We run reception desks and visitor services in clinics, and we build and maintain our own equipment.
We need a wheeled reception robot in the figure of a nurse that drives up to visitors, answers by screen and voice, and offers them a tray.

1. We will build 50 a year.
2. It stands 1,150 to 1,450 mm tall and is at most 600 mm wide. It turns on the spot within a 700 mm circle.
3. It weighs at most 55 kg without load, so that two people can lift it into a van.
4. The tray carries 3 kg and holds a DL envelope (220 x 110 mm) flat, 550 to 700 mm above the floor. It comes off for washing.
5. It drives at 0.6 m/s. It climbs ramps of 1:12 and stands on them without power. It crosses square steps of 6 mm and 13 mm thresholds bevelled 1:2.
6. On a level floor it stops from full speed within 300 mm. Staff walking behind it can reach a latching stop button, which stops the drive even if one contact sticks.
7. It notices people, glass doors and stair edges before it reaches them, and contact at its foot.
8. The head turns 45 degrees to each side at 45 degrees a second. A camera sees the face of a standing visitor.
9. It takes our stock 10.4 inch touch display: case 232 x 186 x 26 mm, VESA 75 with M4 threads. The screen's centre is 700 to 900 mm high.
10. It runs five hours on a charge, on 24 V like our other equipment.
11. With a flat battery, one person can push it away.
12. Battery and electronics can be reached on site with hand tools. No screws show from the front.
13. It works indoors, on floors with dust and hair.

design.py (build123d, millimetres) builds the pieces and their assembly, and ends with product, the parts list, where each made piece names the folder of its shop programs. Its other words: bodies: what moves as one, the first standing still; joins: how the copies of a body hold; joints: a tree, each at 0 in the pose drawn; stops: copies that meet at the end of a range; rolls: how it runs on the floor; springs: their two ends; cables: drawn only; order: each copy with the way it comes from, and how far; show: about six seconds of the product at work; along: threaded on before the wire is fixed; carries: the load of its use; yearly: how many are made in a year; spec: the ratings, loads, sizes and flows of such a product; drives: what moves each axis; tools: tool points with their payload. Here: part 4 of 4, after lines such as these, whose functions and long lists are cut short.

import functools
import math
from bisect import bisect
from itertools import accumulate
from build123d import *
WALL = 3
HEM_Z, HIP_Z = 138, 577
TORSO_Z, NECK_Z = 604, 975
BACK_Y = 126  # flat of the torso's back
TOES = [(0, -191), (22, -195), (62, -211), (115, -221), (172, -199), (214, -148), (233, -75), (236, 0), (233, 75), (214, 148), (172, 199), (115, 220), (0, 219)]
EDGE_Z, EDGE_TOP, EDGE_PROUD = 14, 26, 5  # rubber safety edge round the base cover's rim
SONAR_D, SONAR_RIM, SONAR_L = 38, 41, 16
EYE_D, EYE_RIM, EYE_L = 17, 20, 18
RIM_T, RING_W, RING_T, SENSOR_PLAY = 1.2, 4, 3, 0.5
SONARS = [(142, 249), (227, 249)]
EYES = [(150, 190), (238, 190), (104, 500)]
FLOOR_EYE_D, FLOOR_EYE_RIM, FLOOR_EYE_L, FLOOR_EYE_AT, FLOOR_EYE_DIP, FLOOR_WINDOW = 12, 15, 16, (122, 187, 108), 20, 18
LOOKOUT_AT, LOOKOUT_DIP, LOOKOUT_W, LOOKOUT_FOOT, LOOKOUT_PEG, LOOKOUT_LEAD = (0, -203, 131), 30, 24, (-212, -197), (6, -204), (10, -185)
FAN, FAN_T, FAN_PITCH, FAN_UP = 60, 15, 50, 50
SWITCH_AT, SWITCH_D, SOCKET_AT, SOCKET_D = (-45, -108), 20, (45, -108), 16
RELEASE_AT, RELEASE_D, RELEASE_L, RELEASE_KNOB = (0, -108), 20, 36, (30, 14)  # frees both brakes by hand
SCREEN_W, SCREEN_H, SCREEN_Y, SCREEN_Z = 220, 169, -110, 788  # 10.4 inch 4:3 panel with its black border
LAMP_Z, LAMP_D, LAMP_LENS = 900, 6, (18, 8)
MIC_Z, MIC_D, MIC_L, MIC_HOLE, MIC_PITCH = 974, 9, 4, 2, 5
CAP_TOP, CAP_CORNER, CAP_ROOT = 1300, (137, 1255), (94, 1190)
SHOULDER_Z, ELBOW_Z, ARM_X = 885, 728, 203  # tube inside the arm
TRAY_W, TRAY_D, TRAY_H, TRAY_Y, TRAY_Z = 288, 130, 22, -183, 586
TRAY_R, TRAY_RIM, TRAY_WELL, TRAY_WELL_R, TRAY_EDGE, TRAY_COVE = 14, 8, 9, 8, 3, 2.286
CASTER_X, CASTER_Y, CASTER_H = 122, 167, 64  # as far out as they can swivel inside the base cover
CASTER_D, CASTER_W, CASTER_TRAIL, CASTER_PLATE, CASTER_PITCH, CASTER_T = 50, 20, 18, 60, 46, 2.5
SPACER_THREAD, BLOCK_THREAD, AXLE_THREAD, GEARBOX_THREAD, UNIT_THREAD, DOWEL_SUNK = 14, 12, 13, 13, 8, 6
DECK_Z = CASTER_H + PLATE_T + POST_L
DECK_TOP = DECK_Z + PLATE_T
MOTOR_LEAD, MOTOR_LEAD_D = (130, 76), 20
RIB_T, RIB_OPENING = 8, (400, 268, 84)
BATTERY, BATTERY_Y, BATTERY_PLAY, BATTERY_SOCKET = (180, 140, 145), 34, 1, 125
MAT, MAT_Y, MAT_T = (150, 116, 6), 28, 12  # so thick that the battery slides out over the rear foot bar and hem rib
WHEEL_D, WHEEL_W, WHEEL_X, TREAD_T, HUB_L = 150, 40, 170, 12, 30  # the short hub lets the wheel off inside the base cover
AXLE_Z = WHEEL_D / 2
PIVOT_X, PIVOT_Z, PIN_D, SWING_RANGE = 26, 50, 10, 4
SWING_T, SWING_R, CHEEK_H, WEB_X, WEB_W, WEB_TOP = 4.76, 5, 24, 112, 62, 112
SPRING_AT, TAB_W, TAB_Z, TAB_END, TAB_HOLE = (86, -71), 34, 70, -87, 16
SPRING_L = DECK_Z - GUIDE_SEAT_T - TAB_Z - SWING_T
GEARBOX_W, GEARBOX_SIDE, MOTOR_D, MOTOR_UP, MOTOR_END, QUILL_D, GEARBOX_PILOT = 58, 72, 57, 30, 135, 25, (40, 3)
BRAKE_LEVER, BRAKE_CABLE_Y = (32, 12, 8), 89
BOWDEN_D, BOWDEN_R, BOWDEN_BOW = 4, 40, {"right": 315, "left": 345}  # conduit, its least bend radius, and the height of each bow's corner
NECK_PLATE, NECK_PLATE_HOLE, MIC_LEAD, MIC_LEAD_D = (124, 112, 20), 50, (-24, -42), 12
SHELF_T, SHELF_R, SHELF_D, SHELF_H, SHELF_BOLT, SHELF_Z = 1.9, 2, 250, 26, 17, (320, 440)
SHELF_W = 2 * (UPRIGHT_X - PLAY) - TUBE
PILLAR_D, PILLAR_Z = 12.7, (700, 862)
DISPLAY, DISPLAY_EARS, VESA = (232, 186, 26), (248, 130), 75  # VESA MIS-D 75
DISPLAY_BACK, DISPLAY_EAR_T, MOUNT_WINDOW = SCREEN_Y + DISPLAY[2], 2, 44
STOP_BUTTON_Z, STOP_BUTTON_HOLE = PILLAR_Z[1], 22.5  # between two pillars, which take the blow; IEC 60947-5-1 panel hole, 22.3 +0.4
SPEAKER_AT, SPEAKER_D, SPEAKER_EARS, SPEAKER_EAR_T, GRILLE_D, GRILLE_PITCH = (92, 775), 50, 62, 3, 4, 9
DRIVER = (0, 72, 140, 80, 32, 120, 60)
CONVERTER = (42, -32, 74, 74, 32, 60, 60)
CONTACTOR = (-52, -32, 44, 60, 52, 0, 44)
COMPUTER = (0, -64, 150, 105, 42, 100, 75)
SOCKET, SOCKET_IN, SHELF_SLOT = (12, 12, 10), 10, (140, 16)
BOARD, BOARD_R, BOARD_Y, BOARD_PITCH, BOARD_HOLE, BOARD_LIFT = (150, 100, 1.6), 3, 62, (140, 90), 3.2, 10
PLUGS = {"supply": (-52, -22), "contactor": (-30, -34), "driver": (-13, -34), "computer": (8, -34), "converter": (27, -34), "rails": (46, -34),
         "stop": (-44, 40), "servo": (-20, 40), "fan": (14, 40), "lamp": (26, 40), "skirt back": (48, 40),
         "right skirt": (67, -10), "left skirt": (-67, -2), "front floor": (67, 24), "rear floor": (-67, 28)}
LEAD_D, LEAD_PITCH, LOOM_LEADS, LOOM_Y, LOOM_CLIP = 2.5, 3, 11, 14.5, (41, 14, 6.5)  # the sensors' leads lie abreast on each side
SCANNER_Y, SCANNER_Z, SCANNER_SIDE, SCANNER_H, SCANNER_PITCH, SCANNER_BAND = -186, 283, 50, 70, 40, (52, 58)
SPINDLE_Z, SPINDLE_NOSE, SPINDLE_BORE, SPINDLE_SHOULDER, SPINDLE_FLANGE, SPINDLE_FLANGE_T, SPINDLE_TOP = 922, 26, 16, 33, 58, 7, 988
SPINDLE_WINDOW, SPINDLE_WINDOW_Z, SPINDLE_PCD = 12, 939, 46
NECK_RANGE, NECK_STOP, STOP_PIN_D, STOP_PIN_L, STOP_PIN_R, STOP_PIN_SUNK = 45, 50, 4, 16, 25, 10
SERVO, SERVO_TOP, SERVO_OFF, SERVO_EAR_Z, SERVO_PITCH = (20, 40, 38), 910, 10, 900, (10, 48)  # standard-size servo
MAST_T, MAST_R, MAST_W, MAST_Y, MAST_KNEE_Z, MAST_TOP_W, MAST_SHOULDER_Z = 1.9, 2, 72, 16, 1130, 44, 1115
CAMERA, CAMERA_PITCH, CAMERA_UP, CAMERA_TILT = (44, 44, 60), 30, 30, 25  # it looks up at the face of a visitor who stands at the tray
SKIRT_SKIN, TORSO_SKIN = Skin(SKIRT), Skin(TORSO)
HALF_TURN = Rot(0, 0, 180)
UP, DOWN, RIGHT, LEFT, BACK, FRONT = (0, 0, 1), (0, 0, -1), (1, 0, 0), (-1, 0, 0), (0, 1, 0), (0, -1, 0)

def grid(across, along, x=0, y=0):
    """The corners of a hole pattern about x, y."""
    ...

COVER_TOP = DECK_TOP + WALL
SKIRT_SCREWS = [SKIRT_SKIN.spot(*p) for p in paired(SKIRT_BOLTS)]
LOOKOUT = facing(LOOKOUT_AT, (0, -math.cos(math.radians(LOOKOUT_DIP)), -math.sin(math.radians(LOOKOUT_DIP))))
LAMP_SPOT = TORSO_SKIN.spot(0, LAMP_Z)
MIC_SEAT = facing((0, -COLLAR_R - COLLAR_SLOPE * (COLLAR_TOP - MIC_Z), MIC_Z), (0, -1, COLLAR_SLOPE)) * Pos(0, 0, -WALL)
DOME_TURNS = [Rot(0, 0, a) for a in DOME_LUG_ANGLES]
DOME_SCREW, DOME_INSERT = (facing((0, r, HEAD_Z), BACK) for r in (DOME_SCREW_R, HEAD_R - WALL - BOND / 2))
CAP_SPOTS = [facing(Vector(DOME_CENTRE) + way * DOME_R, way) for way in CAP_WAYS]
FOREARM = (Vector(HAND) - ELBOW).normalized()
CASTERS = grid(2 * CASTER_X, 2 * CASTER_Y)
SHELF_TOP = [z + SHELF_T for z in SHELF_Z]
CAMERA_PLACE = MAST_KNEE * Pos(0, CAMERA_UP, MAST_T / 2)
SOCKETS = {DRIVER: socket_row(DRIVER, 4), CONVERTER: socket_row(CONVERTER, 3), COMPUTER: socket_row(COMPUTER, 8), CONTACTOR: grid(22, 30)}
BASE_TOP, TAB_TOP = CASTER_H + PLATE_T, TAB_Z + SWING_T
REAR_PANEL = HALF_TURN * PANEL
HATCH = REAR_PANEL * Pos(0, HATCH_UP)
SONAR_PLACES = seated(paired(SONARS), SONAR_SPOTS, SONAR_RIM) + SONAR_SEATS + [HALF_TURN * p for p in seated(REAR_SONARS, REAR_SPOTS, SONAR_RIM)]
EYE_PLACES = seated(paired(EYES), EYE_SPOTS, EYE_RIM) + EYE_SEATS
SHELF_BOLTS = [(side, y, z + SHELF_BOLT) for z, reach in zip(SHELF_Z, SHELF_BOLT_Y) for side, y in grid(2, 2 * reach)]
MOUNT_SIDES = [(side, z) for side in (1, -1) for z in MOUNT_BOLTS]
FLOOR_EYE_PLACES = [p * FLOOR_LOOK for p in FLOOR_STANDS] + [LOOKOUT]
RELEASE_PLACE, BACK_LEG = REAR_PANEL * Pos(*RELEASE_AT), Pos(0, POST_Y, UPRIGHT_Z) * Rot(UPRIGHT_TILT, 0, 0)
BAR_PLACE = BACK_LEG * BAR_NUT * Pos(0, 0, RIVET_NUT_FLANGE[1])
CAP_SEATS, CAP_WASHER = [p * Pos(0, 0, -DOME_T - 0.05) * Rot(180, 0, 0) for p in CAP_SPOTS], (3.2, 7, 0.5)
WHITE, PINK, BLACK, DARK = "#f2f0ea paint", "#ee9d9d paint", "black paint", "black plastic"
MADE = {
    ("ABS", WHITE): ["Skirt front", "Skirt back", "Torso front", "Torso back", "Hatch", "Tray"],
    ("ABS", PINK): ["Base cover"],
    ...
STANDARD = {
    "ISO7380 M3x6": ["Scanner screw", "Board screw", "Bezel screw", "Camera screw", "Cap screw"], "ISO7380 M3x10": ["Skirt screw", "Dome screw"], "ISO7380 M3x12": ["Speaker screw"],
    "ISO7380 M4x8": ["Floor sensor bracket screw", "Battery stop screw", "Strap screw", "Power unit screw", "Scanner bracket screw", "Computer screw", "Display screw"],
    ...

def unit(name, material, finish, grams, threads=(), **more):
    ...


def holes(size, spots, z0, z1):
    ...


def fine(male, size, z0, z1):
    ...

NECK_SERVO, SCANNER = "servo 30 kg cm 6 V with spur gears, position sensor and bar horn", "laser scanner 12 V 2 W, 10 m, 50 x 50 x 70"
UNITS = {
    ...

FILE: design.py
    "Floor sensor": unit("infrared distance sensor 5 V 0.1 W, 12 mm, 30 to 500 mm", "plastic", DARK, 6), "Floor sensor clip": unit("push-on clip ring 12 mm", "plastic", DARK, 1),
    "Safety edge": unit("pressure-sensitive rubber safety edge 5 V, 12 x 8, 1,530 long, with 8k2 end resistor", "rubber", "black rubber", 110),
    "Fan": unit("fan 60 x 60 x 15, 5 V 1.5 W", "plastic", DARK, 40),
    "Main switch": unit("latching main switch 24 V 20 A, M20", "plastic", DARK, 25, fine(True, SWITCH_D, 0, -12)),
    "Switch ring": unit("knurled ring M20 x 1", "brass", "nickel", 5, fine(False, SWITCH_D, 0, RING_T)),
    "Charging socket": unit("charging socket GX16, 4 recessed contacts (2 for the drive inhibit), 29.2 V 5 A", "zinc", "nickel", 14, fine(True, SOCKET_D, 0, -10)),
    "Socket ring": unit("knurled ring M16 x 1", "brass", "nickel", 4, fine(False, SOCKET_D, 0, RING_T)),
    "Brake release": unit("latching pull knob M20 with two Bowden cables and a signal contact 5 V", "plastic", "yellow plastic", 90, fine(True, RELEASE_D, 0, -12)),
    "Release ring": unit("knurled ring M20 x 1", "brass", "nickel", 5, fine(False, RELEASE_D, 0, RING_T)),
    "Display": unit("open-frame touch display 10.4 inch 4:3, 12 V 10 W, VESA 75", "glass", "#17181c plastic", 1500, holes(4, grid(VESA, VESA), -DISPLAY[2], UNIT_THREAD - DISPLAY[2])),
    "Neck servo": unit(NECK_SERVO, "plastic", DARK, 60), "Servo horn": unit(NECK_SERVO, "aluminium", "aluminium", 5),
    "Status lamp": unit("indicator lamp, LED 5 V 0.1 W, with oval lens", "plastic", "#e8a6a0 plastic", 2),
    "Speaker": unit("loudspeaker 50 mm 4 ohm 3 W with gasket", "steel", DARK, 70),
    "Stop button": unit("emergency stop mushroom head 40 mm, latching, for a 22.5 mm hole", "plastic", "red plastic", 35, fine(True, 22, 0, -14)),
    "Stop contacts": unit("contact block, 2 normally closed, 24 V 6 A, with M22 collar", "plastic", DARK, 30, fine(False, 22, 0, -13)),
    "Microphone": unit("electret microphone capsule 9 mm with 2-pin JST GH plug", "aluminium", DARK, 1),
    "Camera": unit("USB camera 5 V 1.5 W with zoom lens and 5-pin JST GH socket", "aluminium", DARK, 150, holes(3, grid(CAMERA_PITCH, CAMERA_PITCH), 0, 7)),
}


def copies(name, *numbers):
    return [f"{name}-{n}" for n in numbers]


def first(name, count):
    return copies(name, *range(1, count + 1))


def share(name, count, k):
    """The k-th run of count copies."""
    return copies(name, *range((k - 1) * count + 1, k * count + 1))


def put(names, way, travel=40, **more):
    return {"put": [names] if isinstance(names, str) else names, "from": [round(v, 5) for v in way], "travel": travel, **more}


def start(*names):
    return {"put": list(names)}


def group(name, steps, way, travel):
    return [{"group": name, "steps": steps}, put("@" + name, way, travel)]


def out(place, sign=1):
    """The way that a place's Z points."""
    return tuple(Plane(place).z_dir * sign)


def along(name, places, numbers, sign=1):
    """Copies that each come along the axis of their place."""
    return [put(f"{name}-{n}", out(places[n - 1], sign), 15) for n in numbers]


def joined(how, names, other):
    return [[name, other, how] for name in names]


def swing_body(k):
    """The pin floats between its clips; it is counted with the arm"""
    return [f"{name}-{k}" for name in ("Swing arm", "Bearing housing", "Gear motor", "Pivot pin")] + share("Wheel bearing outer ring", 2, k) + share("Housing screw", 4, k) + share("Pin clip", 2, k)


def wheel_body(k):
    return [f"{name}-{k}" for name in ("Axle", "Axle circlip", "Wheel spacer", "Gear motor output", "Wheel hub", "Tyre", "Axle washer", "Axle screw")] + share("Wheel bearing inner ring", 2, k) + share("Key", 2, k)


def bearing(name, n):
    return [f"{name} bearing outer ring-{n}", f"{name} bearing inner ring-{n}"]


def drive_steps(k, side):
    """The bearings are pressed in by their outer rings. The axle is pressed in while the far inner ring stands on a sleeve."""
    outward, inward, ahead = (side, 0, 0), (-side, 0, 0), (0, side, 0)
    housing = [start(f"Bearing housing-{k}"), put(bearing("Wheel", 2 * k - 1), inward), put(f"Wheel spacer-{k}", outward), put(bearing("Wheel", 2 * k), outward),
               put(f"Axle-{k}", outward, 100), put(f"Axle circlip-{k}", inward, 60), put(share("Key", 2, k), ahead, 20)]
    steps = [start(f"Swing arm-{k}"), *group(f"spring {k}", [start(f"Spring guide-{k}"), put(f"Spring-{k}", DOWN, 90)], UP, 40),
             put(f"Droop buffer-{k}", DOWN), put(f"Buffer washer-{k}", DOWN), put(f"Buffer screw-{k}", DOWN),
             *group(f"housing {k}", housing, outward, 70), put([f"Gear motor-{k}", f"Gear motor output-{k}"], inward, 110),
             put(share("Housing screw", 4, k), outward), put([f"Wheel hub-{k}", f"Tyre-{k}"], outward, 60), put(f"Axle washer-{k}", outward), put(f"Axle screw-{k}", outward)]
    return [*group(f"drive {k}", steps, outward, 160), put(f"Pivot pin-{k}", FRONT, 120), put(share("Pin clip", 2, k), DOWN, 20)]


def sensor_steps(name, places, numbers):
    return [step for n in numbers for step in (put(f"{name}-{n}", out(places[n - 1]), 25), put(f"{name} clip-{n}", out(places[n - 1], -1), 20))]


def arm_steps(name, k, side):
    forearm, opening = (side * FOREARM.X, FOREARM.Y, FOREARM.Z), (0, -0.9, 0.44)
    steps = [start(f"{name} arm tube-1"), put(f"Arm lug-{k}", (-side, 0, 0)), put(f"{name} arm back-1", [-v for v in opening], 60), put(f"{name} arm front-1", opening, 60),
             put(f"{name} hand-1", forearm)]
    return group(f"{name.lower()} arm", steps, (side, 0, 0), 110)


def sideways(names, places):
    """Fasteners that come from the right, then those from the left."""
    return [put([n for n, side in zip(names, places) if side == way], (way, 0, 0)) for way in (1, -1)]


def shelf_nuts(k):
    return [dict(step, travel=10) for step in sideways(share("Shelf nut", 4, k), [-side for side, _, _ in SHELF_BOLTS[:4]])]


SIDES = [(1, 1, "right"), (2, -1, "left")]
PANEL_OUT, PANEL_IN = out(REAR_PANEL), out(REAR_PANEL, -1)
REAR_SCREWS, BAND_SCREWS = [HALF_TURN * p for p in SKIRT_SCREWS], [turn * DOME_SCREW for turn in DOME_TURNS]
FRONT_LAPS = {"Skirt": first("Hem lap", 2) + first("Hip lap", 2), "Torso": first("Waist lap", 2) + first("Shoulder lap", 2)}
BACK_LAPS = {"Skirt": first("Knee lap", 2), "Torso": first("Chest lap", 2)}
# For service the hatch, the skirt's back (battery, shelves, sensors), the torso's back (servo, display, arms), the dome (camera) and the tray each come off
# by screws from outside, and the wheels from below.
ORDER = [
    start("Base plate-1"),
    *[put([f"Caster plate-{k}", f"Caster fork-{k}", f"Caster wheel-{k}"], DOWN) for k in range(1, 5)], put(first("Caster screw", 16), DOWN, 70),
    put(first("Floor sensor bracket", 4), UP), put(first("Floor sensor bracket screw", 8), UP),
    *sensor_steps("Floor sensor", FLOOR_EYE_PLACES, range(1, 5)),
    *group("pivot", [start("Pivot block-1"), put(first("Dowel", 2), UP), put(copies("Pivot bush", 1, 4), BACK), put(copies("Pivot bush", 2, 3), FRONT)], DOWN, 40),
    put(first("Pivot block screw", 4), UP),
    *[step for k, side, _ in SIDES for step in drive_steps(k, side)],
    put(first("Post", 6), UP), put(first("Post screw", 6), DOWN, 70),
    *group("deck", [start("Deck-1"), put(first("Bump stop", 2), DOWN), put(first("Deck cable bush", 4) + first("Battery stop", 2) + ["Battery mat-1"], UP),
                    put(first("Battery stop screw", 2), UP)], UP, 110),
    put(first("Deck screw", 2), UP), put(first("Guide screw", 2), UP), put(first("Battery strap", 2), UP, 60), put(first("Strap screw", 4), UP),
    *group("frame", [start("Waist plate-1"), put(first("Upright", 4), DOWN), put(first("Foot bar", 2), DOWN), put(first("Rivet nut", 2), out(BAR_PLACE), 15)], UP, 200),
    put(first("Frame screw", 4), UP),
    *group("cover", [start("Base cover-1"), put("Safety edge-1", DOWN)], UP, 560),
    *group("power", [start("Power shelf-1"), *shelf_nuts(1), put(first("Scanner bracket nut", 2), DOWN), put(["Motor driver-1", "Converter-1", "Contactor-1"], UP),
                     put(first("Power unit screw", 10), DOWN), put("Scanner bracket-1", UP, 60), put("Scanner cable bush-1", BACK, 10), put(first("Scanner bracket screw", 2), UP),
                     put(["Laser scanner-1", "Scanner window-1"], UP), *group("hood", [start("Scanner hood-1"), put(first("Hood insert", 2), DOWN)], UP, 90),
                     put(first("Scanner screw", 6), DOWN)], FRONT, 260),
    *group("control", [start("Control shelf-1"), *shelf_nuts(2), put(first("Standoff", 6), DOWN), put("Edge trim-1", UP, 10), put(["Computer-1", "Control board-1"], UP),
                       put(first("Computer screw", 4), DOWN), put(first("Board screw", 6), UP)], BACK, 260),
    *sideways(first("Shelf screw", 8), [side for side, _, _ in SHELF_BOLTS]), *sideways(first("Loom clip", 4), (1, -1, 1, -1)),
    *group("skirt front", [start("Skirt front-1"),
                           *group("front rib", [start("Hem rib-1"), put(share("Hem insert", 3, 1), DOWN),
                                                *group("lookout", [start("Lookout holder-1"), *sensor_steps("Floor sensor", FLOOR_EYE_PLACES, [5])], DOWN, 20)], DOWN, 40),
                           put("Hip block-1", BACK, 100), put(FRONT_LAPS["Skirt"], BACK), put(["Lower strip-1", "Upper strip-1"], FRONT, 60),
                           *sensor_steps("Sonar", SONAR_PLACES, range(1, 7)), *sensor_steps("Proximity sensor", EYE_PLACES, range(1, 9))], FRONT, 260),
    *group("back rib", [start("Hem rib-2"), put(share("Hem insert", 3, 2), DOWN), *along("Skirt insert", REAR_SCREWS, (1, 2))], BACK, 260),
    *group("back block", [start("Hip block-2"), *along("Skirt insert", REAR_SCREWS, (3, 4))], BACK, 60),
    put(first("Hem screw", 6), DOWN, 150), put("Belt-1", UP), put(first("Belt screw", 4), UP, 60),
    *group("spine", [start("Spine foot-1"), put(first("Spine post", 2), UP), put("Neck plate-1", UP), put("Shoulder bar-1", FRONT)], UP, 80),
    put(first("Waist screw", 3) + ["Waist cable bush-1"], UP, 70), put(first("Back pillar", 4), BACK), put(first("Pillar screw", 4), FRONT),
    *group("servo", [start("Servo bracket-1"), put(["Neck servo-1", "Servo horn-1"], UP), put(first("Servo screw", 4), UP), put("Oldham disc-1", UP)], BACK, 160),
    put(first("Servo bracket screw", 2), RIGHT), put(first("Servo bracket nut", 2), LEFT, 12),
    *group("neck", [start("Neck holder-1"), put("Neck stop pin-1", UP), put(bearing("Neck", 1), DOWN), put("Neck spacer-1", UP), put(bearing("Neck", 2), UP),
                    put("Neck spindle-1", UP, 70), put("Neck circlip-1", DOWN), put("Neck cable bush-1", BACK)], UP, 50),
    put(first("Holder screw", 3) + ["Collar cable bush-1"], UP),
    *group("screen", [start("Display-1"), *group("bezel", [start("Bezel-1"), put(first("Bezel insert", 4), BACK)], FRONT, 40), put(first("Bezel screw", 4), BACK),
                      put("Display mount-1", BACK), put(first("Display screw", 4), BACK)], FRONT, 60),
    *sideways(first("Mount screw", 4), [side for side, _ in MOUNT_SIDES]), *[dict(step, travel=12) for step in sideways(first("Mount nut", 4), [-side for side, _ in MOUNT_SIDES])],
    *group("torso front", [start("Torso front-1"), put(["Waist block-1", "Chest block-1"], BACK, 100), put(first("Torso insert", 4), BACK), put("Status lamp-1", out(LAMP_SPOT)),
                           put(FRONT_LAPS["Torso"], BACK), *group("collar", [start("Collar front-1"), put("Microphone-1", out(MIC_SEAT, -1), 10)], UP, 40)], FRONT, 160),
    put(first("Torso screw", 4), BACK, 20),
    *arm_steps("Right", 1, 1), put(copies("Arm screw", 1, 3), BACK), put("Tray plate-1", LEFT, 50), *arm_steps("Left", 2, -1), put(copies("Arm screw", 2, 4), BACK),
    put(first("Ear washer", 2), DOWN), put(first("Ear screw", 2), DOWN),
    *group("tray", [start("Tray-1"), put(first("Tray insert", 2), DOWN)], FRONT, 110), put(first("Tray screw", 2), DOWN),
    *group("torso back", [start("Torso back-1"), put(first("Speaker", 2), FRONT), put(first("Speaker screw", 4), BACK), put(first("Speaker nut", 4), FRONT),
                          put("Stop button-1", BACK), put("Stop contacts-1", FRONT), put("Collar back-1", UP), put(BACK_LAPS["Torso"], FRONT)], BACK, 150),
    put(first("Back screw", 4), BACK),
    put("Head plate-1", UP), put(first("Head plate screw", 3) + ["Head cable bush-1"], UP),
    *group("head", [start("Hair-1"), *group("face", [start("Face-1"), put("Eye shade-1", BACK)], UP, 140)], UP, 40),
    *group("camera", [start("Camera mast-1"), put("Camera-1", out(CAMERA_PLACE)), put(first("Camera screw", 4), out(CAMERA_PLACE, -1))], UP, 140), put(first("Head screw", 4), UP),
    *group("crown", [start("Cap-1"), *along("Cap insert", CAP_SPOTS, (1, 2), -1), put("Dome-1", DOWN),
                     *along("Cap washer", CAP_SEATS, (1, 2)), *along("Cap screw", CAP_SEATS, (1, 2)),
                     *[step for k, p in enumerate(BAND_SCREWS, 1) for step in group(f"lug {k}", [start(f"Dome lug-{k}"), put(f"Dome insert-{k}", out(p), 15)], out(p, -1), 15)]], UP, 90),
    *along("Dome screw", BAND_SCREWS, (1, 2, 3)),
    put("Battery-1", BACK, 260), *group("bar", [start("Battery bar-1"), put("Battery pad-1", out(BAR_PLACE, -1))], out(BAR_PLACE), 40),
    put(first("Battery bar screw", 2), out(BAR_PLACE)),
    *group("skirt back", [start("Skirt back-1"), *sensor_steps("Sonar", SONAR_PLACES, (7, 8, 9)), put(first("Nut strip", 2), PANEL_IN), put(BACK_LAPS["Skirt"], FRONT),
                          put(["Main switch-1", "Charging socket-1", "Brake release-1"], PANEL_OUT), put(["Switch ring-1", "Socket ring-1", "Release ring-1"], PANEL_IN)], BACK, 260),
    *along("Skirt screw", REAR_SCREWS, (1, 2, 3, 4)),
    *group("hatch", [start("Hatch-1"), put("Fan-1", PANEL_IN), put(first("Fan screw", 4), PANEL_OUT), put(first("Fan nut", 4), PANEL_IN)], PANEL_OUT, 40),
    put(first("Hatch screw", 4), PANEL_OUT),
]

JOINS = [
    # MIG fillet welds
    *joined("weld", first("Upright", 4), "Waist plate-1"), *joined("weld", copies("Upright", 1, 3), "Foot bar-1"), *joined("weld", copies("Upright", 2, 4), "Foot bar-2"),
    *joined("weld", first("Spine post", 2), "Spine foot-1"), *joined("weld", first("Spine post", 2), "Neck plate-1"), *joined("weld", first("Spine post", 2), "Shoulder bar-1"),
    ["Arm lug-1", "Right arm tube-1", "weld"], ["Arm lug-2", "Left arm tube-1", "weld"],
    ["Rivet nut-1", "Upright-2", "crimp"], ["Rivet nut-2", "Upright-4", "crimp"],
    *joined("press", first("Pivot bush", 4) + first("Dowel", 2), "Pivot block-1"),
    *[join for k in (1, 2) for join in (*joined("press", share("Wheel bearing outer ring", 2, k), f"Bearing housing-{k}"),
                                        *joined("press", share("Wheel bearing inner ring", 2, k) + share("Key", 2, k), f"Axle-{k}"),
                                        [f"Axle circlip-{k}", f"Axle-{k}", "snap"], *joined("snap", share("Pin clip", 2, k), f"Pivot pin-{k}"),
                                        [f"Droop buffer-{k}", f"Spring guide-{k}", "press"])],
    *joined("glue", [*first("Bump stop", 2), "Battery mat-1"], "Deck-1"), ["Battery pad-1", "Battery bar-1", "glue"], ["Safety edge-1", "Base cover-1", "glue"],
    *joined("press", first("Deck cable bush", 4), "Deck-1"), ["Scanner cable bush-1", "Scanner bracket-1", "press"], ["Neck cable bush-1", "Neck spindle-1", "press"],
    ["Collar cable bush-1", "Neck plate-1", "press"], ["Head cable bush-1", "Head plate-1", "press"], ["Waist cable bush-1", "Spine foot-1", "press"],
    ["Edge trim-1", "Control shelf-1", "press"], *joined("glue", share("Loom clip", 2, 1), "Power shelf-1"), *joined("glue", share("Loom clip", 2, 2), "Control shelf-1"),
    *joined("press", share("Shelf nut", 4, 1) + first("Scanner bracket nut", 2), "Power shelf-1"), *joined("press", share("Shelf nut", 4, 2) + first("Standoff", 6), "Control shelf-1"),
    # The knurled inserts in resin are set in epoxy.
    *joined("glue", first("Hood insert", 2), "Scanner hood-1"), *joined("glue", first("Bezel insert", 4), "Bezel-1"), *joined("glue", first("Cap insert", 2), "Cap-1"),
    # The knurled inserts in ABS are melted in with a hot tip, not pressed cold
    *joined("press", share("Hem insert", 3, 1), "Hem rib-1"), *joined("press", share("Hem insert", 3, 2) + share("Skirt insert", 2, 1), "Hem rib-2"),
    *joined("press", share("Skirt insert", 2, 2), "Hip block-2"), *[[f"Dome insert-{k}", f"Dome lug-{k}", "press"] for k in (1, 2, 3)],
    *joined("press", share("Torso insert", 2, 1), "Waist block-1"), *joined("press", share("Torso insert", 2, 2), "Chest block-1"), *joined("press", first("Tray insert", 2), "Tray-1"),
    *joined("glue", ["Hem rib-1", "Hip block-1", "Lower strip-1", "Upper strip-1"], "Skirt front-1"), *joined("glue", first("Nut strip", 2), "Skirt back-1"),
    *[join for half, laps in (("front", FRONT_LAPS), ("back", BACK_LAPS)) for shell in laps for join in joined("glue", laps[shell], f"{shell} {half}-1")],
    ["Lookout holder-1", "Hem rib-1", "glue"],
    # The clip rings bite into the sensors' barrels with teeth that aren't drawn
    *[[f"{name} clip-{k}", f"{name}-{k}", "clamp"] for name, count in (("Sonar", 9), ("Proximity sensor", 8), ("Floor sensor", 5)) for k in range(1, count + 1)],
    *joined("glue", ["Waist block-1", "Chest block-1", "Status lamp-1", "Collar front-1"], "Torso front-1"), ["Collar back-1", "Torso back-1", "glue"],
    *[join for side in ("Right", "Left") for join in (*joined("glue", [f"{side} arm front-1", f"{side} arm back-1", f"{side} hand-1"], f"{side} arm tube-1"),
                                                      [f"{side} arm front-1", f"{side} arm back-1", "glue"])],
    ["Cap-1", "Dome-1", "glue"], ["Microphone-1", "Collar front-1", "glue"], ["Eye shade-1", "Face-1", "glue"], *joined("glue", first("Dome lug", 3), "Dome-1"),
    *joined("press", [*first("Neck bearing outer ring", 2), "Neck stop pin-1"], "Neck holder-1"), *joined("press", first("Neck bearing inner ring", 2), "Neck spindle-1"),
    ["Neck circlip-1", "Neck spindle-1", "snap"],
]

HEAD = ([f"{name}-1" for name in ("Neck spindle", "Neck circlip", "Neck cable bush", "Head cable bush", "Servo horn", "Oldham disc", "Neck spacer", "Head plate",
                                   "Hair", "Face", "Eye shade", "Camera mast", "Camera", "Dome", "Cap")]
        + first("Neck bearing inner ring", 2) + first("Head plate screw", 3) + first("Head screw", 4) + first("Camera screw", 4) + first("Cap insert", 2) + first("Cap screw", 2)
        + first("Cap washer", 2) + first("Dome lug", 3) + first("Dome insert", 3) + first("Dome screw", 3))
WHEEL_RATED, WHEEL_PEAK, WHEEL_SPEED = 4.3, 8.6, 600  # 0.19 N m at 3000 rpm, through 30:1 at 75%
PAYLOAD = 3

# Driving
#   The controller keeps to 0.6 m/s ahead, 0.2 m/s astern and ramps of 0.8 m/s2.
#   With its payload it weighs 50.9 kg, centred 360 high and 16 ahead of the axles. The rear casters stay down up to 1.7 m/s2; beyond that the
#     springs (200 N m/rad in pitch, against 180 of the weight) set it back.
#   Each brake holds 0.06 N m at the motor, 1.8 at the wheel. Together they hold it on a ramp of 1:12 and stop it at 0.9 to 1.2 m/s2, within 200 mm once they have dropped.
#   The tyres pull 144 N. The front casters need 141 N for a square step of 6 mm, and 83 N for a 13 mm threshold bevelled 1:2.

# Supply rails
#   24 V, 20 A fuse in the battery -> main switch -> live stud of the contactor -> XT60 plug of the control board, all by 2 x 2.5 mm2. The board's
#     7.5 A fuse lies right behind that plug and guards the converter's 2 x 1 mm2; a 0.5 A resettable fuse guards the stop circuit.
#   24 V motors, 14 A peak: contactor -> two-channel driver, which limits its own inrush -> each gear motor by one hybrid cable (three phases 7 A,
#     brake 0.3 A, Hall sensors, encoder).
#   24 V stop circuit, 0.1 A, in two channels. The button's first contact feeds the coils of the contactor and of the board's servo relay, through a
#     transistor that the controller keeps on; its second feeds the driver's safe torque off input. Either stops the wheels and drops the brakes. The
#     controller reads both channels and the contactor's mirror contact, and won't start again if they disagree. The computer stays on.
#   Inhibit: the charger's plug bridges two contacts of its socket, and the pulled release knob closes one; either holds that transistor off.
#   12 V, 10 A from the converter: computer 1.7 A, which feeds display 0.9 A, scanner 0.2 A, camera, microphone and speakers;
#     through the board and a 0.75 A resettable fuse: nine sonars 0.38 A, each with its own trigger and echo line, fired in turn.
#   6 V, 4 A from the converter, through the servo relay: neck servo, 3 A at stall, on a timer output.
#   5 V, 1 A from the board's regulator: fan 0.3 A, controller, status lamp, and eight proximity sensors, five floor sensors and the safety edge, each on an input of its own.
#   Charging: 29.2 V, 5 A from the socket to the protection board's charging port, which passes no current back.
# Each cable carries its own return, and the frame carries no current. Without any power, the release knob lifts both brakes by Bowden cables.
# The sensors' leads end in one plug a loom. Those of camera and microphone have 8 x 4 mm plugs at their upper ends, which pass the 10 mm bushes.
# The leads to hatch, skirt back and torso back hang in loops, so that each cover comes 100 mm clear before its plugs are parted.
# Cables are drawn without their plugs


def cable(d, *corners, finish="black rubber", radius=None):
    """A cable along straight runs with round corners. A body's name among the corners holds for those after it."""
    points, body = [], "chassis"
    for corner in corners:
        if isinstance(corner, str):
            body = corner
        else:
            points.append((body, Vector(corner)))
    runs = [b - a for (_, a), (_, b) in zip(points, points[1:])]
    wanted = [0, *((radius or 4 * d) * math.tan(math.radians(u.get_angle(v)) / 2) + 1 for u, v in zip(runs, runs[1:])), 0]
    room = [min(1, (run.length - 0.5) / (a + b)) if a + b else 1 for run, a, b in zip(runs, wanted, wanted[1:])]
    through = [(*points[0], runs[0])]
    for k in range(1, len(runs)):
        (body, p), reach = points[k], wanted[k] * min(room[k - 1], room[k])
        through += [(body, p - runs[k - 1].normalized() * reach, runs[k - 1]), (body, p + runs[k].normalized() * reach, runs[k])]
    through.append((*points[-1], runs[-1]))
    return {"d": d, "finish": finish, "through": [[body, [round(v, 2) for v in p], [round(v, 4) for v in way.normalized()]] for body, p, way in through]}


def leaving(place, depth, run=25):
    """The back of a part that is depth long, and a point further along its axis."""
    return [tuple((place * Pos(0, 0, -d)).position) for d in (depth, depth + run)]


def rising(x, y, z, lane):
    return [(x, y, z), (x, y, lane)]


def socket(size, k, lane):
    x, y = SOCKETS[size][k]
    return rising(size[0] + x, size[1] + y, SHELF_TOP[size is COMPUTER] + size[4] + SOCKET[2] / 2, lane)


BOARD_TOP = SHELF_Z[1] + BOARD_LIFT + BOARD[2]
LOW_LANE, BOARD_LANE, HIGH_LANE, SIDE_LANE, TRUNK_X = 408, 476, 516, 140, (SHELF_W + LOOM_CLIP[2]) / 2


def plug(name, lane=BOARD_LANE):
    x, y = PLUGS[name]
    return rising(x, BOARD_Y + y, BOARD_TOP, lane)


def downstairs(d, name, size, k, lane=LOW_LANE - 8, **more):
    """From a plug of the board through the shelf's slot to a unit of the power shelf."""
    x = PLUGS[name][0]
    return cable(d, *plug(name), (x, 0, BOARD_LANE), (x, 0, LOW_LANE + 18), *socket(size, k, lane)[::-1], **more)


def waist(x, y):
    """A lane through the hole in the waist plate."""
    return [(x, y, HIGH_LANE + 14), (x, y, TORSO_Z + 10)]


def pins(name, k, count, lane):
    """Down to the k-th of the leads that share a plug; the plugs at the board's sides lie fore and aft."""
    (x, y), step = PLUGS[name], LEAD_PITCH * (k - (count - 1) / 2)
    return (rising(x + step, BOARD_Y + y, BOARD_TOP, lane) if name == "skirt back" else rising(x, BOARD_Y + y + step, BOARD_TOP, lane))[::-1]


def loom(side, name, routes, first_slot=0):
    """From each sensor to the clips on the shelves, and up to the loom's plug."""
    leads = []
    for k, corners in enumerate(routes):
        slot, z = first_slot + k, corners[-1][2]
        lane, abreast = HIGH_LANE - 26 + LEAD_PITCH * slot, LOOM_Y + LEAD_PITCH * (slot - (LOOM_LEADS - 1) / 2)
        climb = [(SIDE_LANE, z + 10 + 2 * slot), (TRUNK_X, z + 30 + 2 * slot), (TRUNK_X, lane)] if z < SHELF_Z[0] else [(SIDE_LANE + LEAD_PITCH * slot, lane)]
        trunk = [(side * across, abreast, up) for across, up in [*climb, (TRUNK_X - 18, lane)]]
        leads.append(cable(LEAD_D, *corners, *trunk, *pins(name, k, len(routes), lane), finish="grey rubber"))
    return leads


def skirt_leads(side, name):
    """Four proximity sensors and three sonars; the left loom takes the lookout too."""
    n, round_frame = int(side < 0), lambda z: (side * 134, -100, z)
    sonar, eye = (lambda k, run=16: leaving(SONAR_PLACES[k], SONAR_L, run)), (lambda k, run=12: leaving(EYE_PLACES[k], EYE_L, run))
    inward = lambda z: [(side * 104, -138, z), round_frame(z)] if z < SHELF_Z[1] else [(side * 60, -122, z - 2), (side * 136, -106, z + 10)]
    from_strip = lambda back, inside: (back, inside, *inward(inside[2]))
    routes = [(*eye(n), round_frame(EYES[0][1])), eye(2 + n), (*eye(4 + n, 18), round_frame(EYES[2][1] - 8)), from_strip(*eye(7 - n, 26 + 14 * n)),
              (*sonar(n), round_frame(SONARS[0][1])), sonar(2 + n), from_strip(*sonar(4 + n, 36 - 10 * n))]
    back, inside = leaving(LOOKOUT, FLOOR_EYE_L, 5)
    lookout = (back, inside, (0, LOOKOUT_LEAD[1], COVER_TOP + 2 * RIB_T), *inward(COVER_TOP + 2 * RIB_T))
    return loom(side, f"{name} skirt", routes + [lookout] * n)


def floor_leads(side, name):
    """The front pair rises through the deck on the right; the rear pair and the safety edge's lead on the left."""
    (bush_x, bush_y), low, rim = MOTOR_LEAD, AXLE_Z + MOTOR_UP, TOES[-1][1] - WALL
    starts = [leaving(FLOOR_EYE_PLACES[2], FLOOR_EYE_L, 8), [*leaving(FLOOR_EYE_PLACES[0], FLOOR_EYE_L, 14), (0, -168, low + 15.5)],
              [(0, -rim, EDGE_Z + 2), (0, 12 - rim, EDGE_Z + 2), (0, -184, low + 20)]][:2 + (side < 0)]
    routes = [[*way, (112, -150, way[-1][2]), (112, -96, way[-1][2]), *rising(bush_x + 4 * (k - 1), -bush_y, way[-1][2], DECK_TOP + 40 + 4 * k)] for k, way in enumerate(starts)]
    return loom(side, f"{name} floor", [[(side * u, side * v, z) for u, v, z in route] for route in routes], LOOM_LEADS - 3)


def back_leads():
    """The rear sonars and the inhibit contacts of release knob and charging socket, with their service loop."""
    starts = [*(leaving(SONAR_PLACES[k], SONAR_L, 14) for k in (6, 7, 8)), leaving(SOCKET_PLACE * Pos(0, 4), 16, 11), leaving(RELEASE_PLACE * Pos(0, 5), RELEASE_L, 10)]
    leads = []
    for k, way in enumerate(starts):
        x, z = 66 + LEAD_PITCH * k, way[-1][2] + (2 * LEAD_PITCH * (1 - k) if k < 3 else 22 + LEAD_PITCH * k)
        gather = [(*way[-1][:2], z), (x, way[-1][1] + 8 * (k - 3), z)] if k > 2 else [(x, 166, z)]
        loop = [(x, 166, z + 20), (x, 166, SHELF_Z[1]), (x, 150, SHELF_Z[1]), (x, 150, SHELF_Z[0]), (x, 134, SHELF_Z[0]), (x, 134, BOARD_LANE)]
        leads.append(cable(LEAD_D, *way, *gather, *loop[k < 3:], *pins("skirt back", k, len(starts), BOARD_LANE), finish="grey rubber"))
    return leads


def brake_cable(side, name):
    """Bowden cable from a brake's lever to the release knob, in one wide bow that lets the skirt's back come clear; its nipple unhooks at the knob."""
    x, y = side * (MOTOR_LEAD[0] - 6), side * (MOTOR_LEAD[1] + 2)
    back, ahead = leaving(RELEASE_PLACE * Pos(-side * 4, -3), RELEASE_L, BOWDEN_R + 8)
    return cable(BOWDEN_D, f"{name} swing", (side * WEB_X, side * BRAKE_CABLE_Y, AXLE_Z + MOTOR_UP + BRAKE_LEVER[1] / 2), "chassis", *rising(x, y, DECK_Z - 10, DECK_TOP + 22),
                 (x, ahead[1], BOWDEN_BOW[name]), ahead, back, radius=BOWDEN_R)


def motor_lead(side, name, k):
    x, y, z = side * MOTOR_LEAD[0], side * MOTOR_LEAD[1], AXLE_Z + MOTOR_UP
    end = socket(DRIVER, k, LOW_LANE - 20)
    return cable(5.5, f"{name} swing", (side * WEB_X, y, z), (x, y, z), "chassis", (x, y, DECK_TOP + 50), (x, end[0][1] + 2, SHELF_Z[0]), (x, end[0][1] + 2, end[1][2]), *end[::-1], finish="orange rubber")


def speaker_lead(side, k):
    x, z = side * SPEAKER_AT[0], SPEAKER_AT[1]
    return cable(3, *socket(COMPUTER, k, HIGH_LANE - 8), *waist(side * 17, 4), (x, 44, PILLAR_Z[0] - 40), (x, 44, z + 70), (x, 70, z + 70), (x, 70, z), (x, BACK_Y - WALL - 25, z))


def battery_lead(d, side, back, ahead):
    """From the battery to a part of the service panel, with a loop that hangs between them."""
    x, y, z = side * 8, BATTERY_Y + BATTERY[1] / 2 + 8, DECK_TOP + MAT_T + BATTERY_SOCKET
    return cable(d, (x, y, z), (x, y + 24, z), (x, y + 24, z - 80), (*ahead[:2], z - 80), ahead, back, finish=RED)


SWITCH_PLACE, SOCKET_PLACE, MIC_BACK = REAR_PANEL * Pos(*SWITCH_AT), REAR_PANEL * Pos(*SOCKET_AT), tuple((MIC_SEAT * Pos(0, 3, -MIC_L)).position)
CAMERA_SOCKET = leaving(CAMERA_PLACE * Pos(0, 0, CAMERA[2] / 3) * Rot(-90, 0, 0), CAMERA[1] / 2, 14)
RED = "red rubber"
CABLES = [
    battery_lead(7, 1, *leaving(SWITCH_PLACE * Pos(0, -4), 26)), battery_lead(4.5, -1, *leaving(SOCKET_PLACE * Pos(0, -3), 16, 32)),
    cable(7, *leaving(SWITCH_PLACE * Pos(0, 4), 26, 40), (-SWITCH_AT[0], 148, SHELF_Z[0]), (-41, 148, SHELF_Z[0]), (-41, 148, LOW_LANE + 4), *socket(CONTACTOR, 3, LOW_LANE + 4)[::-1], finish=RED),
    cable(7, *socket(CONTACTOR, 1, LOW_LANE - 4), *socket(DRIVER, 1, LOW_LANE - 4)[::-1], finish=RED),
    downstairs(7, "supply", CONTACTOR, 0, finish=RED), downstairs(4, "contactor", CONTACTOR, 2), downstairs(4, "driver", DRIVER, 2, LOW_LANE + 14),
    downstairs(4, "converter", CONVERTER, 0, finish=RED), downstairs(4, "rails", CONVERTER, 1, finish=RED),
    cable(4, *socket(CONVERTER, 2, LOW_LANE - 20), (58, 2, LOW_LANE + 10), (58, 2, BOARD_LANE), (58, 14, HIGH_LANE), *socket(COMPUTER, 7, HIGH_LANE)[::-1], finish=RED),
    cable(3.5, *plug("computer", HIGH_LANE - 8), *socket(COMPUTER, 6, HIGH_LANE - 8)[::-1]),
    motor_lead(1, "right", 3), motor_lead(-1, "left", 0), brake_cable(1, "right"), brake_cable(-1, "left"),
    cable(5, (0, SCANNER_Y + SCANNER_SIDE / 2, SCANNER_Z + 13), (0, -112, SCANNER_Z + 13), (-130, -112, SCANNER_Z + 13), (-130, -21, SHELF_Z[1]), (-130, -21, HIGH_LANE),
          *socket(COMPUTER, 0, HIGH_LANE)[::-1]),
    cable(6, *socket(COMPUTER, 3, HIGH_LANE), (-4, -16, HIGH_LANE + 30), (-4, -16, SCREEN_Z), (-4, DISPLAY_BACK + 8, SCREEN_Z)),
    cable(3, *socket(COMPUTER, 4, HIGH_LANE - 8), *waist(4, 4), (0, 58, SCREEN_Z), (0, 66, SPINDLE_WINDOW_Z - 40), (0, 66, SPINDLE_WINDOW_Z),
          "head", (0, 0, SPINDLE_WINDOW_Z), (0, 0, MAST_KNEE_Z - 30), *CAMERA_SOCKET[::-1]),
    cable(2.5, *socket(COMPUTER, 2, HIGH_LANE - 8), *waist(-16, -12), (-12, MIC_LEAD[1], SCREEN_Z), (*MIC_LEAD, SHOULDER_Z), (*MIC_LEAD, NECK_Z + 4), (0, MIC_BACK[1] + 3, NECK_Z + 4), MIC_BACK),
    speaker_lead(1, 5), speaker_lead(-1, 1),
    cable(4, *plug("stop", HIGH_LANE - 20), *waist(-8, 16), (-35, 95, PILLAR_Z[0] - 30), (-35, 95, SCREEN_Z), (-11, 95, SCREEN_Z), (-11, 95, PILLAR_Z[0]),
          (13, 95, PILLAR_Z[0]), (13, 95, STOP_BUTTON_Z - 18), finish="yellow rubber"),
    cable(3, *plug("servo", HIGH_LANE - 14), *waist(8, 18), (8, 18, SERVO_TOP - SERVO[2])),
    cable(2.5, *plug("lamp", HIGH_LANE - 8), *waist(13, -14), (66, -62, PILLAR_Z[0] - 10), (66, -62, LAMP_Z - 4), (66, -104, LAMP_Z - 4), *leaving(LAMP_SPOT, 9, 20)[::-1]),
    cable(2.5, *plug("fan"), (22, 136, BOARD_LANE), (22, 136, LOW_LANE - 20), (0, 143, LOW_LANE - 20), *leaving(HATCH * Pos(0, FAN_UP + FAN / 2 - 1), FAN_T, 15)[::-1]),
    *skirt_leads(1, "right"), *skirt_leads(-1, "left"), *floor_leads(1, "front"), *floor_leads(-1, "rear"), *back_leads(),
]

product = {
    "name": "Nurse-styled reception robot",
    "yearly": 50,
    "pieces": {
        **{name: {"folder": name.lower().replace(" ", "_"), "material": material, "finish": finish} for (material, finish), names in MADE.items() for name in names},
        **{name: {"bought": size} for size, names in STANDARD.items() for name in names},
        **UNITS,
    },
    "bodies": {
        "chassis": ["Base plate-1"],
        **{f"{name} swing": swing_body(k) for k, _, name in SIDES},
        **{f"{name} wheel": wheel_body(k) for k, _, name in SIDES},
        **{f"caster fork {k}": [f"Caster fork-{k}"] for k in range(1, 5)},
        **{f"caster wheel {k}": [f"Caster wheel-{k}"] for k in range(1, 5)},
        "head": HEAD,
    },
    "joins": JOINS,

    "joints": [
        *[{"name": f"{name} swing", "type": "hinge", "on": "chassis", "moves": f"{name} swing", "at": [side * PIVOT_X, 0, PIVOT_Z], "axis": [0, side, 0],
           "range": [-SWING_RANGE, SWING_RANGE]} for _, side, name in SIDES],
        *[{"name": f"{name} wheel", "type": "hinge", "on": f"{name} swing", "moves": f"{name} wheel", "at": [side * WHEEL_X, 0, AXLE_Z], "axis": RIGHT} for _, side, name in SIDES],
        *[{"name": f"caster swivel {k}", "type": "hinge", "on": "chassis", "moves": f"caster fork {k}", "at": [x, y, CASTER_H], "axis": UP} for k, (x, y) in enumerate(CASTERS, 1)],
        *[{"name": f"caster wheel {k}", "type": "hinge", "on": f"caster fork {k}", "moves": f"caster wheel {k}", "at": [x, y + CASTER_TRAIL, CASTER_D / 2], "axis": RIGHT}
          for k, (x, y) in enumerate(CASTERS, 1)],
        # The range is the controller's; the stop pin meets the spindle at NECK_STOP.
        {"name": "neck", "type": "hinge", "on": "chassis", "moves": "head", "at": [0, 0, SPINDLE_TOP], "axis": UP, "range": [-NECK_RANGE, NECK_RANGE]},
    ],
    "stops": [stop for k, _, name in SIDES for stop in ({"joint": f"{name} swing", "at": -SWING_RANGE, "between": [f"Gear motor-{k}", f"Bump stop-{k}"]},
                                                        {"joint": f"{name} swing", "at": SWING_RANGE, "between": [f"Swing arm-{k}", f"Droop buffer-{k}"]})],
    "springs": [{"copy": f"Spring-{k}", "from": [f"{name} swing", [side * SPRING_AT[0], side * SPRING_AT[1], TAB_TOP]],
                 "to": ["chassis", [side * SPRING_AT[0], side * SPRING_AT[1], TAB_TOP + SPRING_L]]} for k, side, name in SIDES],
    "drives": [
        *[{"joint": f"{name} wheel", "by": [f"Gear motor-{k}", f"Gear motor output-{k}"], "rated": WHEEL_RATED, "peak": WHEEL_PEAK, "speed": WHEEL_SPEED, "brake": True} for k, _, name in SIDES],
        {"joint": "neck", "by": ["Neck servo-1", "Servo horn-1"], "rated": 1, "peak": 2.9, "speed": 45},
    ],
    "rolls": {"along": FRONT, "wheels": [[f"{name} wheel", f"Tyre-{k}"] for k, _, name in SIDES] + [[f"caster wheel {k}", f"Caster wheel-{k}"] for k in range(1, 5)]},
    "tools": [{"on": "Tray-1", "at": [0, TRAY_Y, TRAY_Z + TRAY_H - TRAY_WELL], "payload_kg": PAYLOAD}],
    "carries": [{"on": ["Tray-1"], "newtons": 10 * PAYLOAD}],
    "cables": CABLES,
    "order": ORDER,
    "show": [{"move": {"roll": 400}, "seconds": 1.8}, {"move": {"neck": NECK_RANGE}, "seconds": 1}, {"move": {"neck": -NECK_RANGE}, "seconds": 2},
             {"move": {"neck": 0}, "seconds": 1}, {"light": True, "seconds": 0.5}, {"move": {"roll": 280}, "seconds": 1}],
    "spec": {"grams": 48000, "size": [round(2 * SKIRT_SKIN.row(SKIRT_SKIN.level(HEM_Z))[1]), None, CAP_TOP], "volts": 24, "watts": 95, "run_hours": 5, "mates": [["Display mount-1", "VESA 75"]]},
}
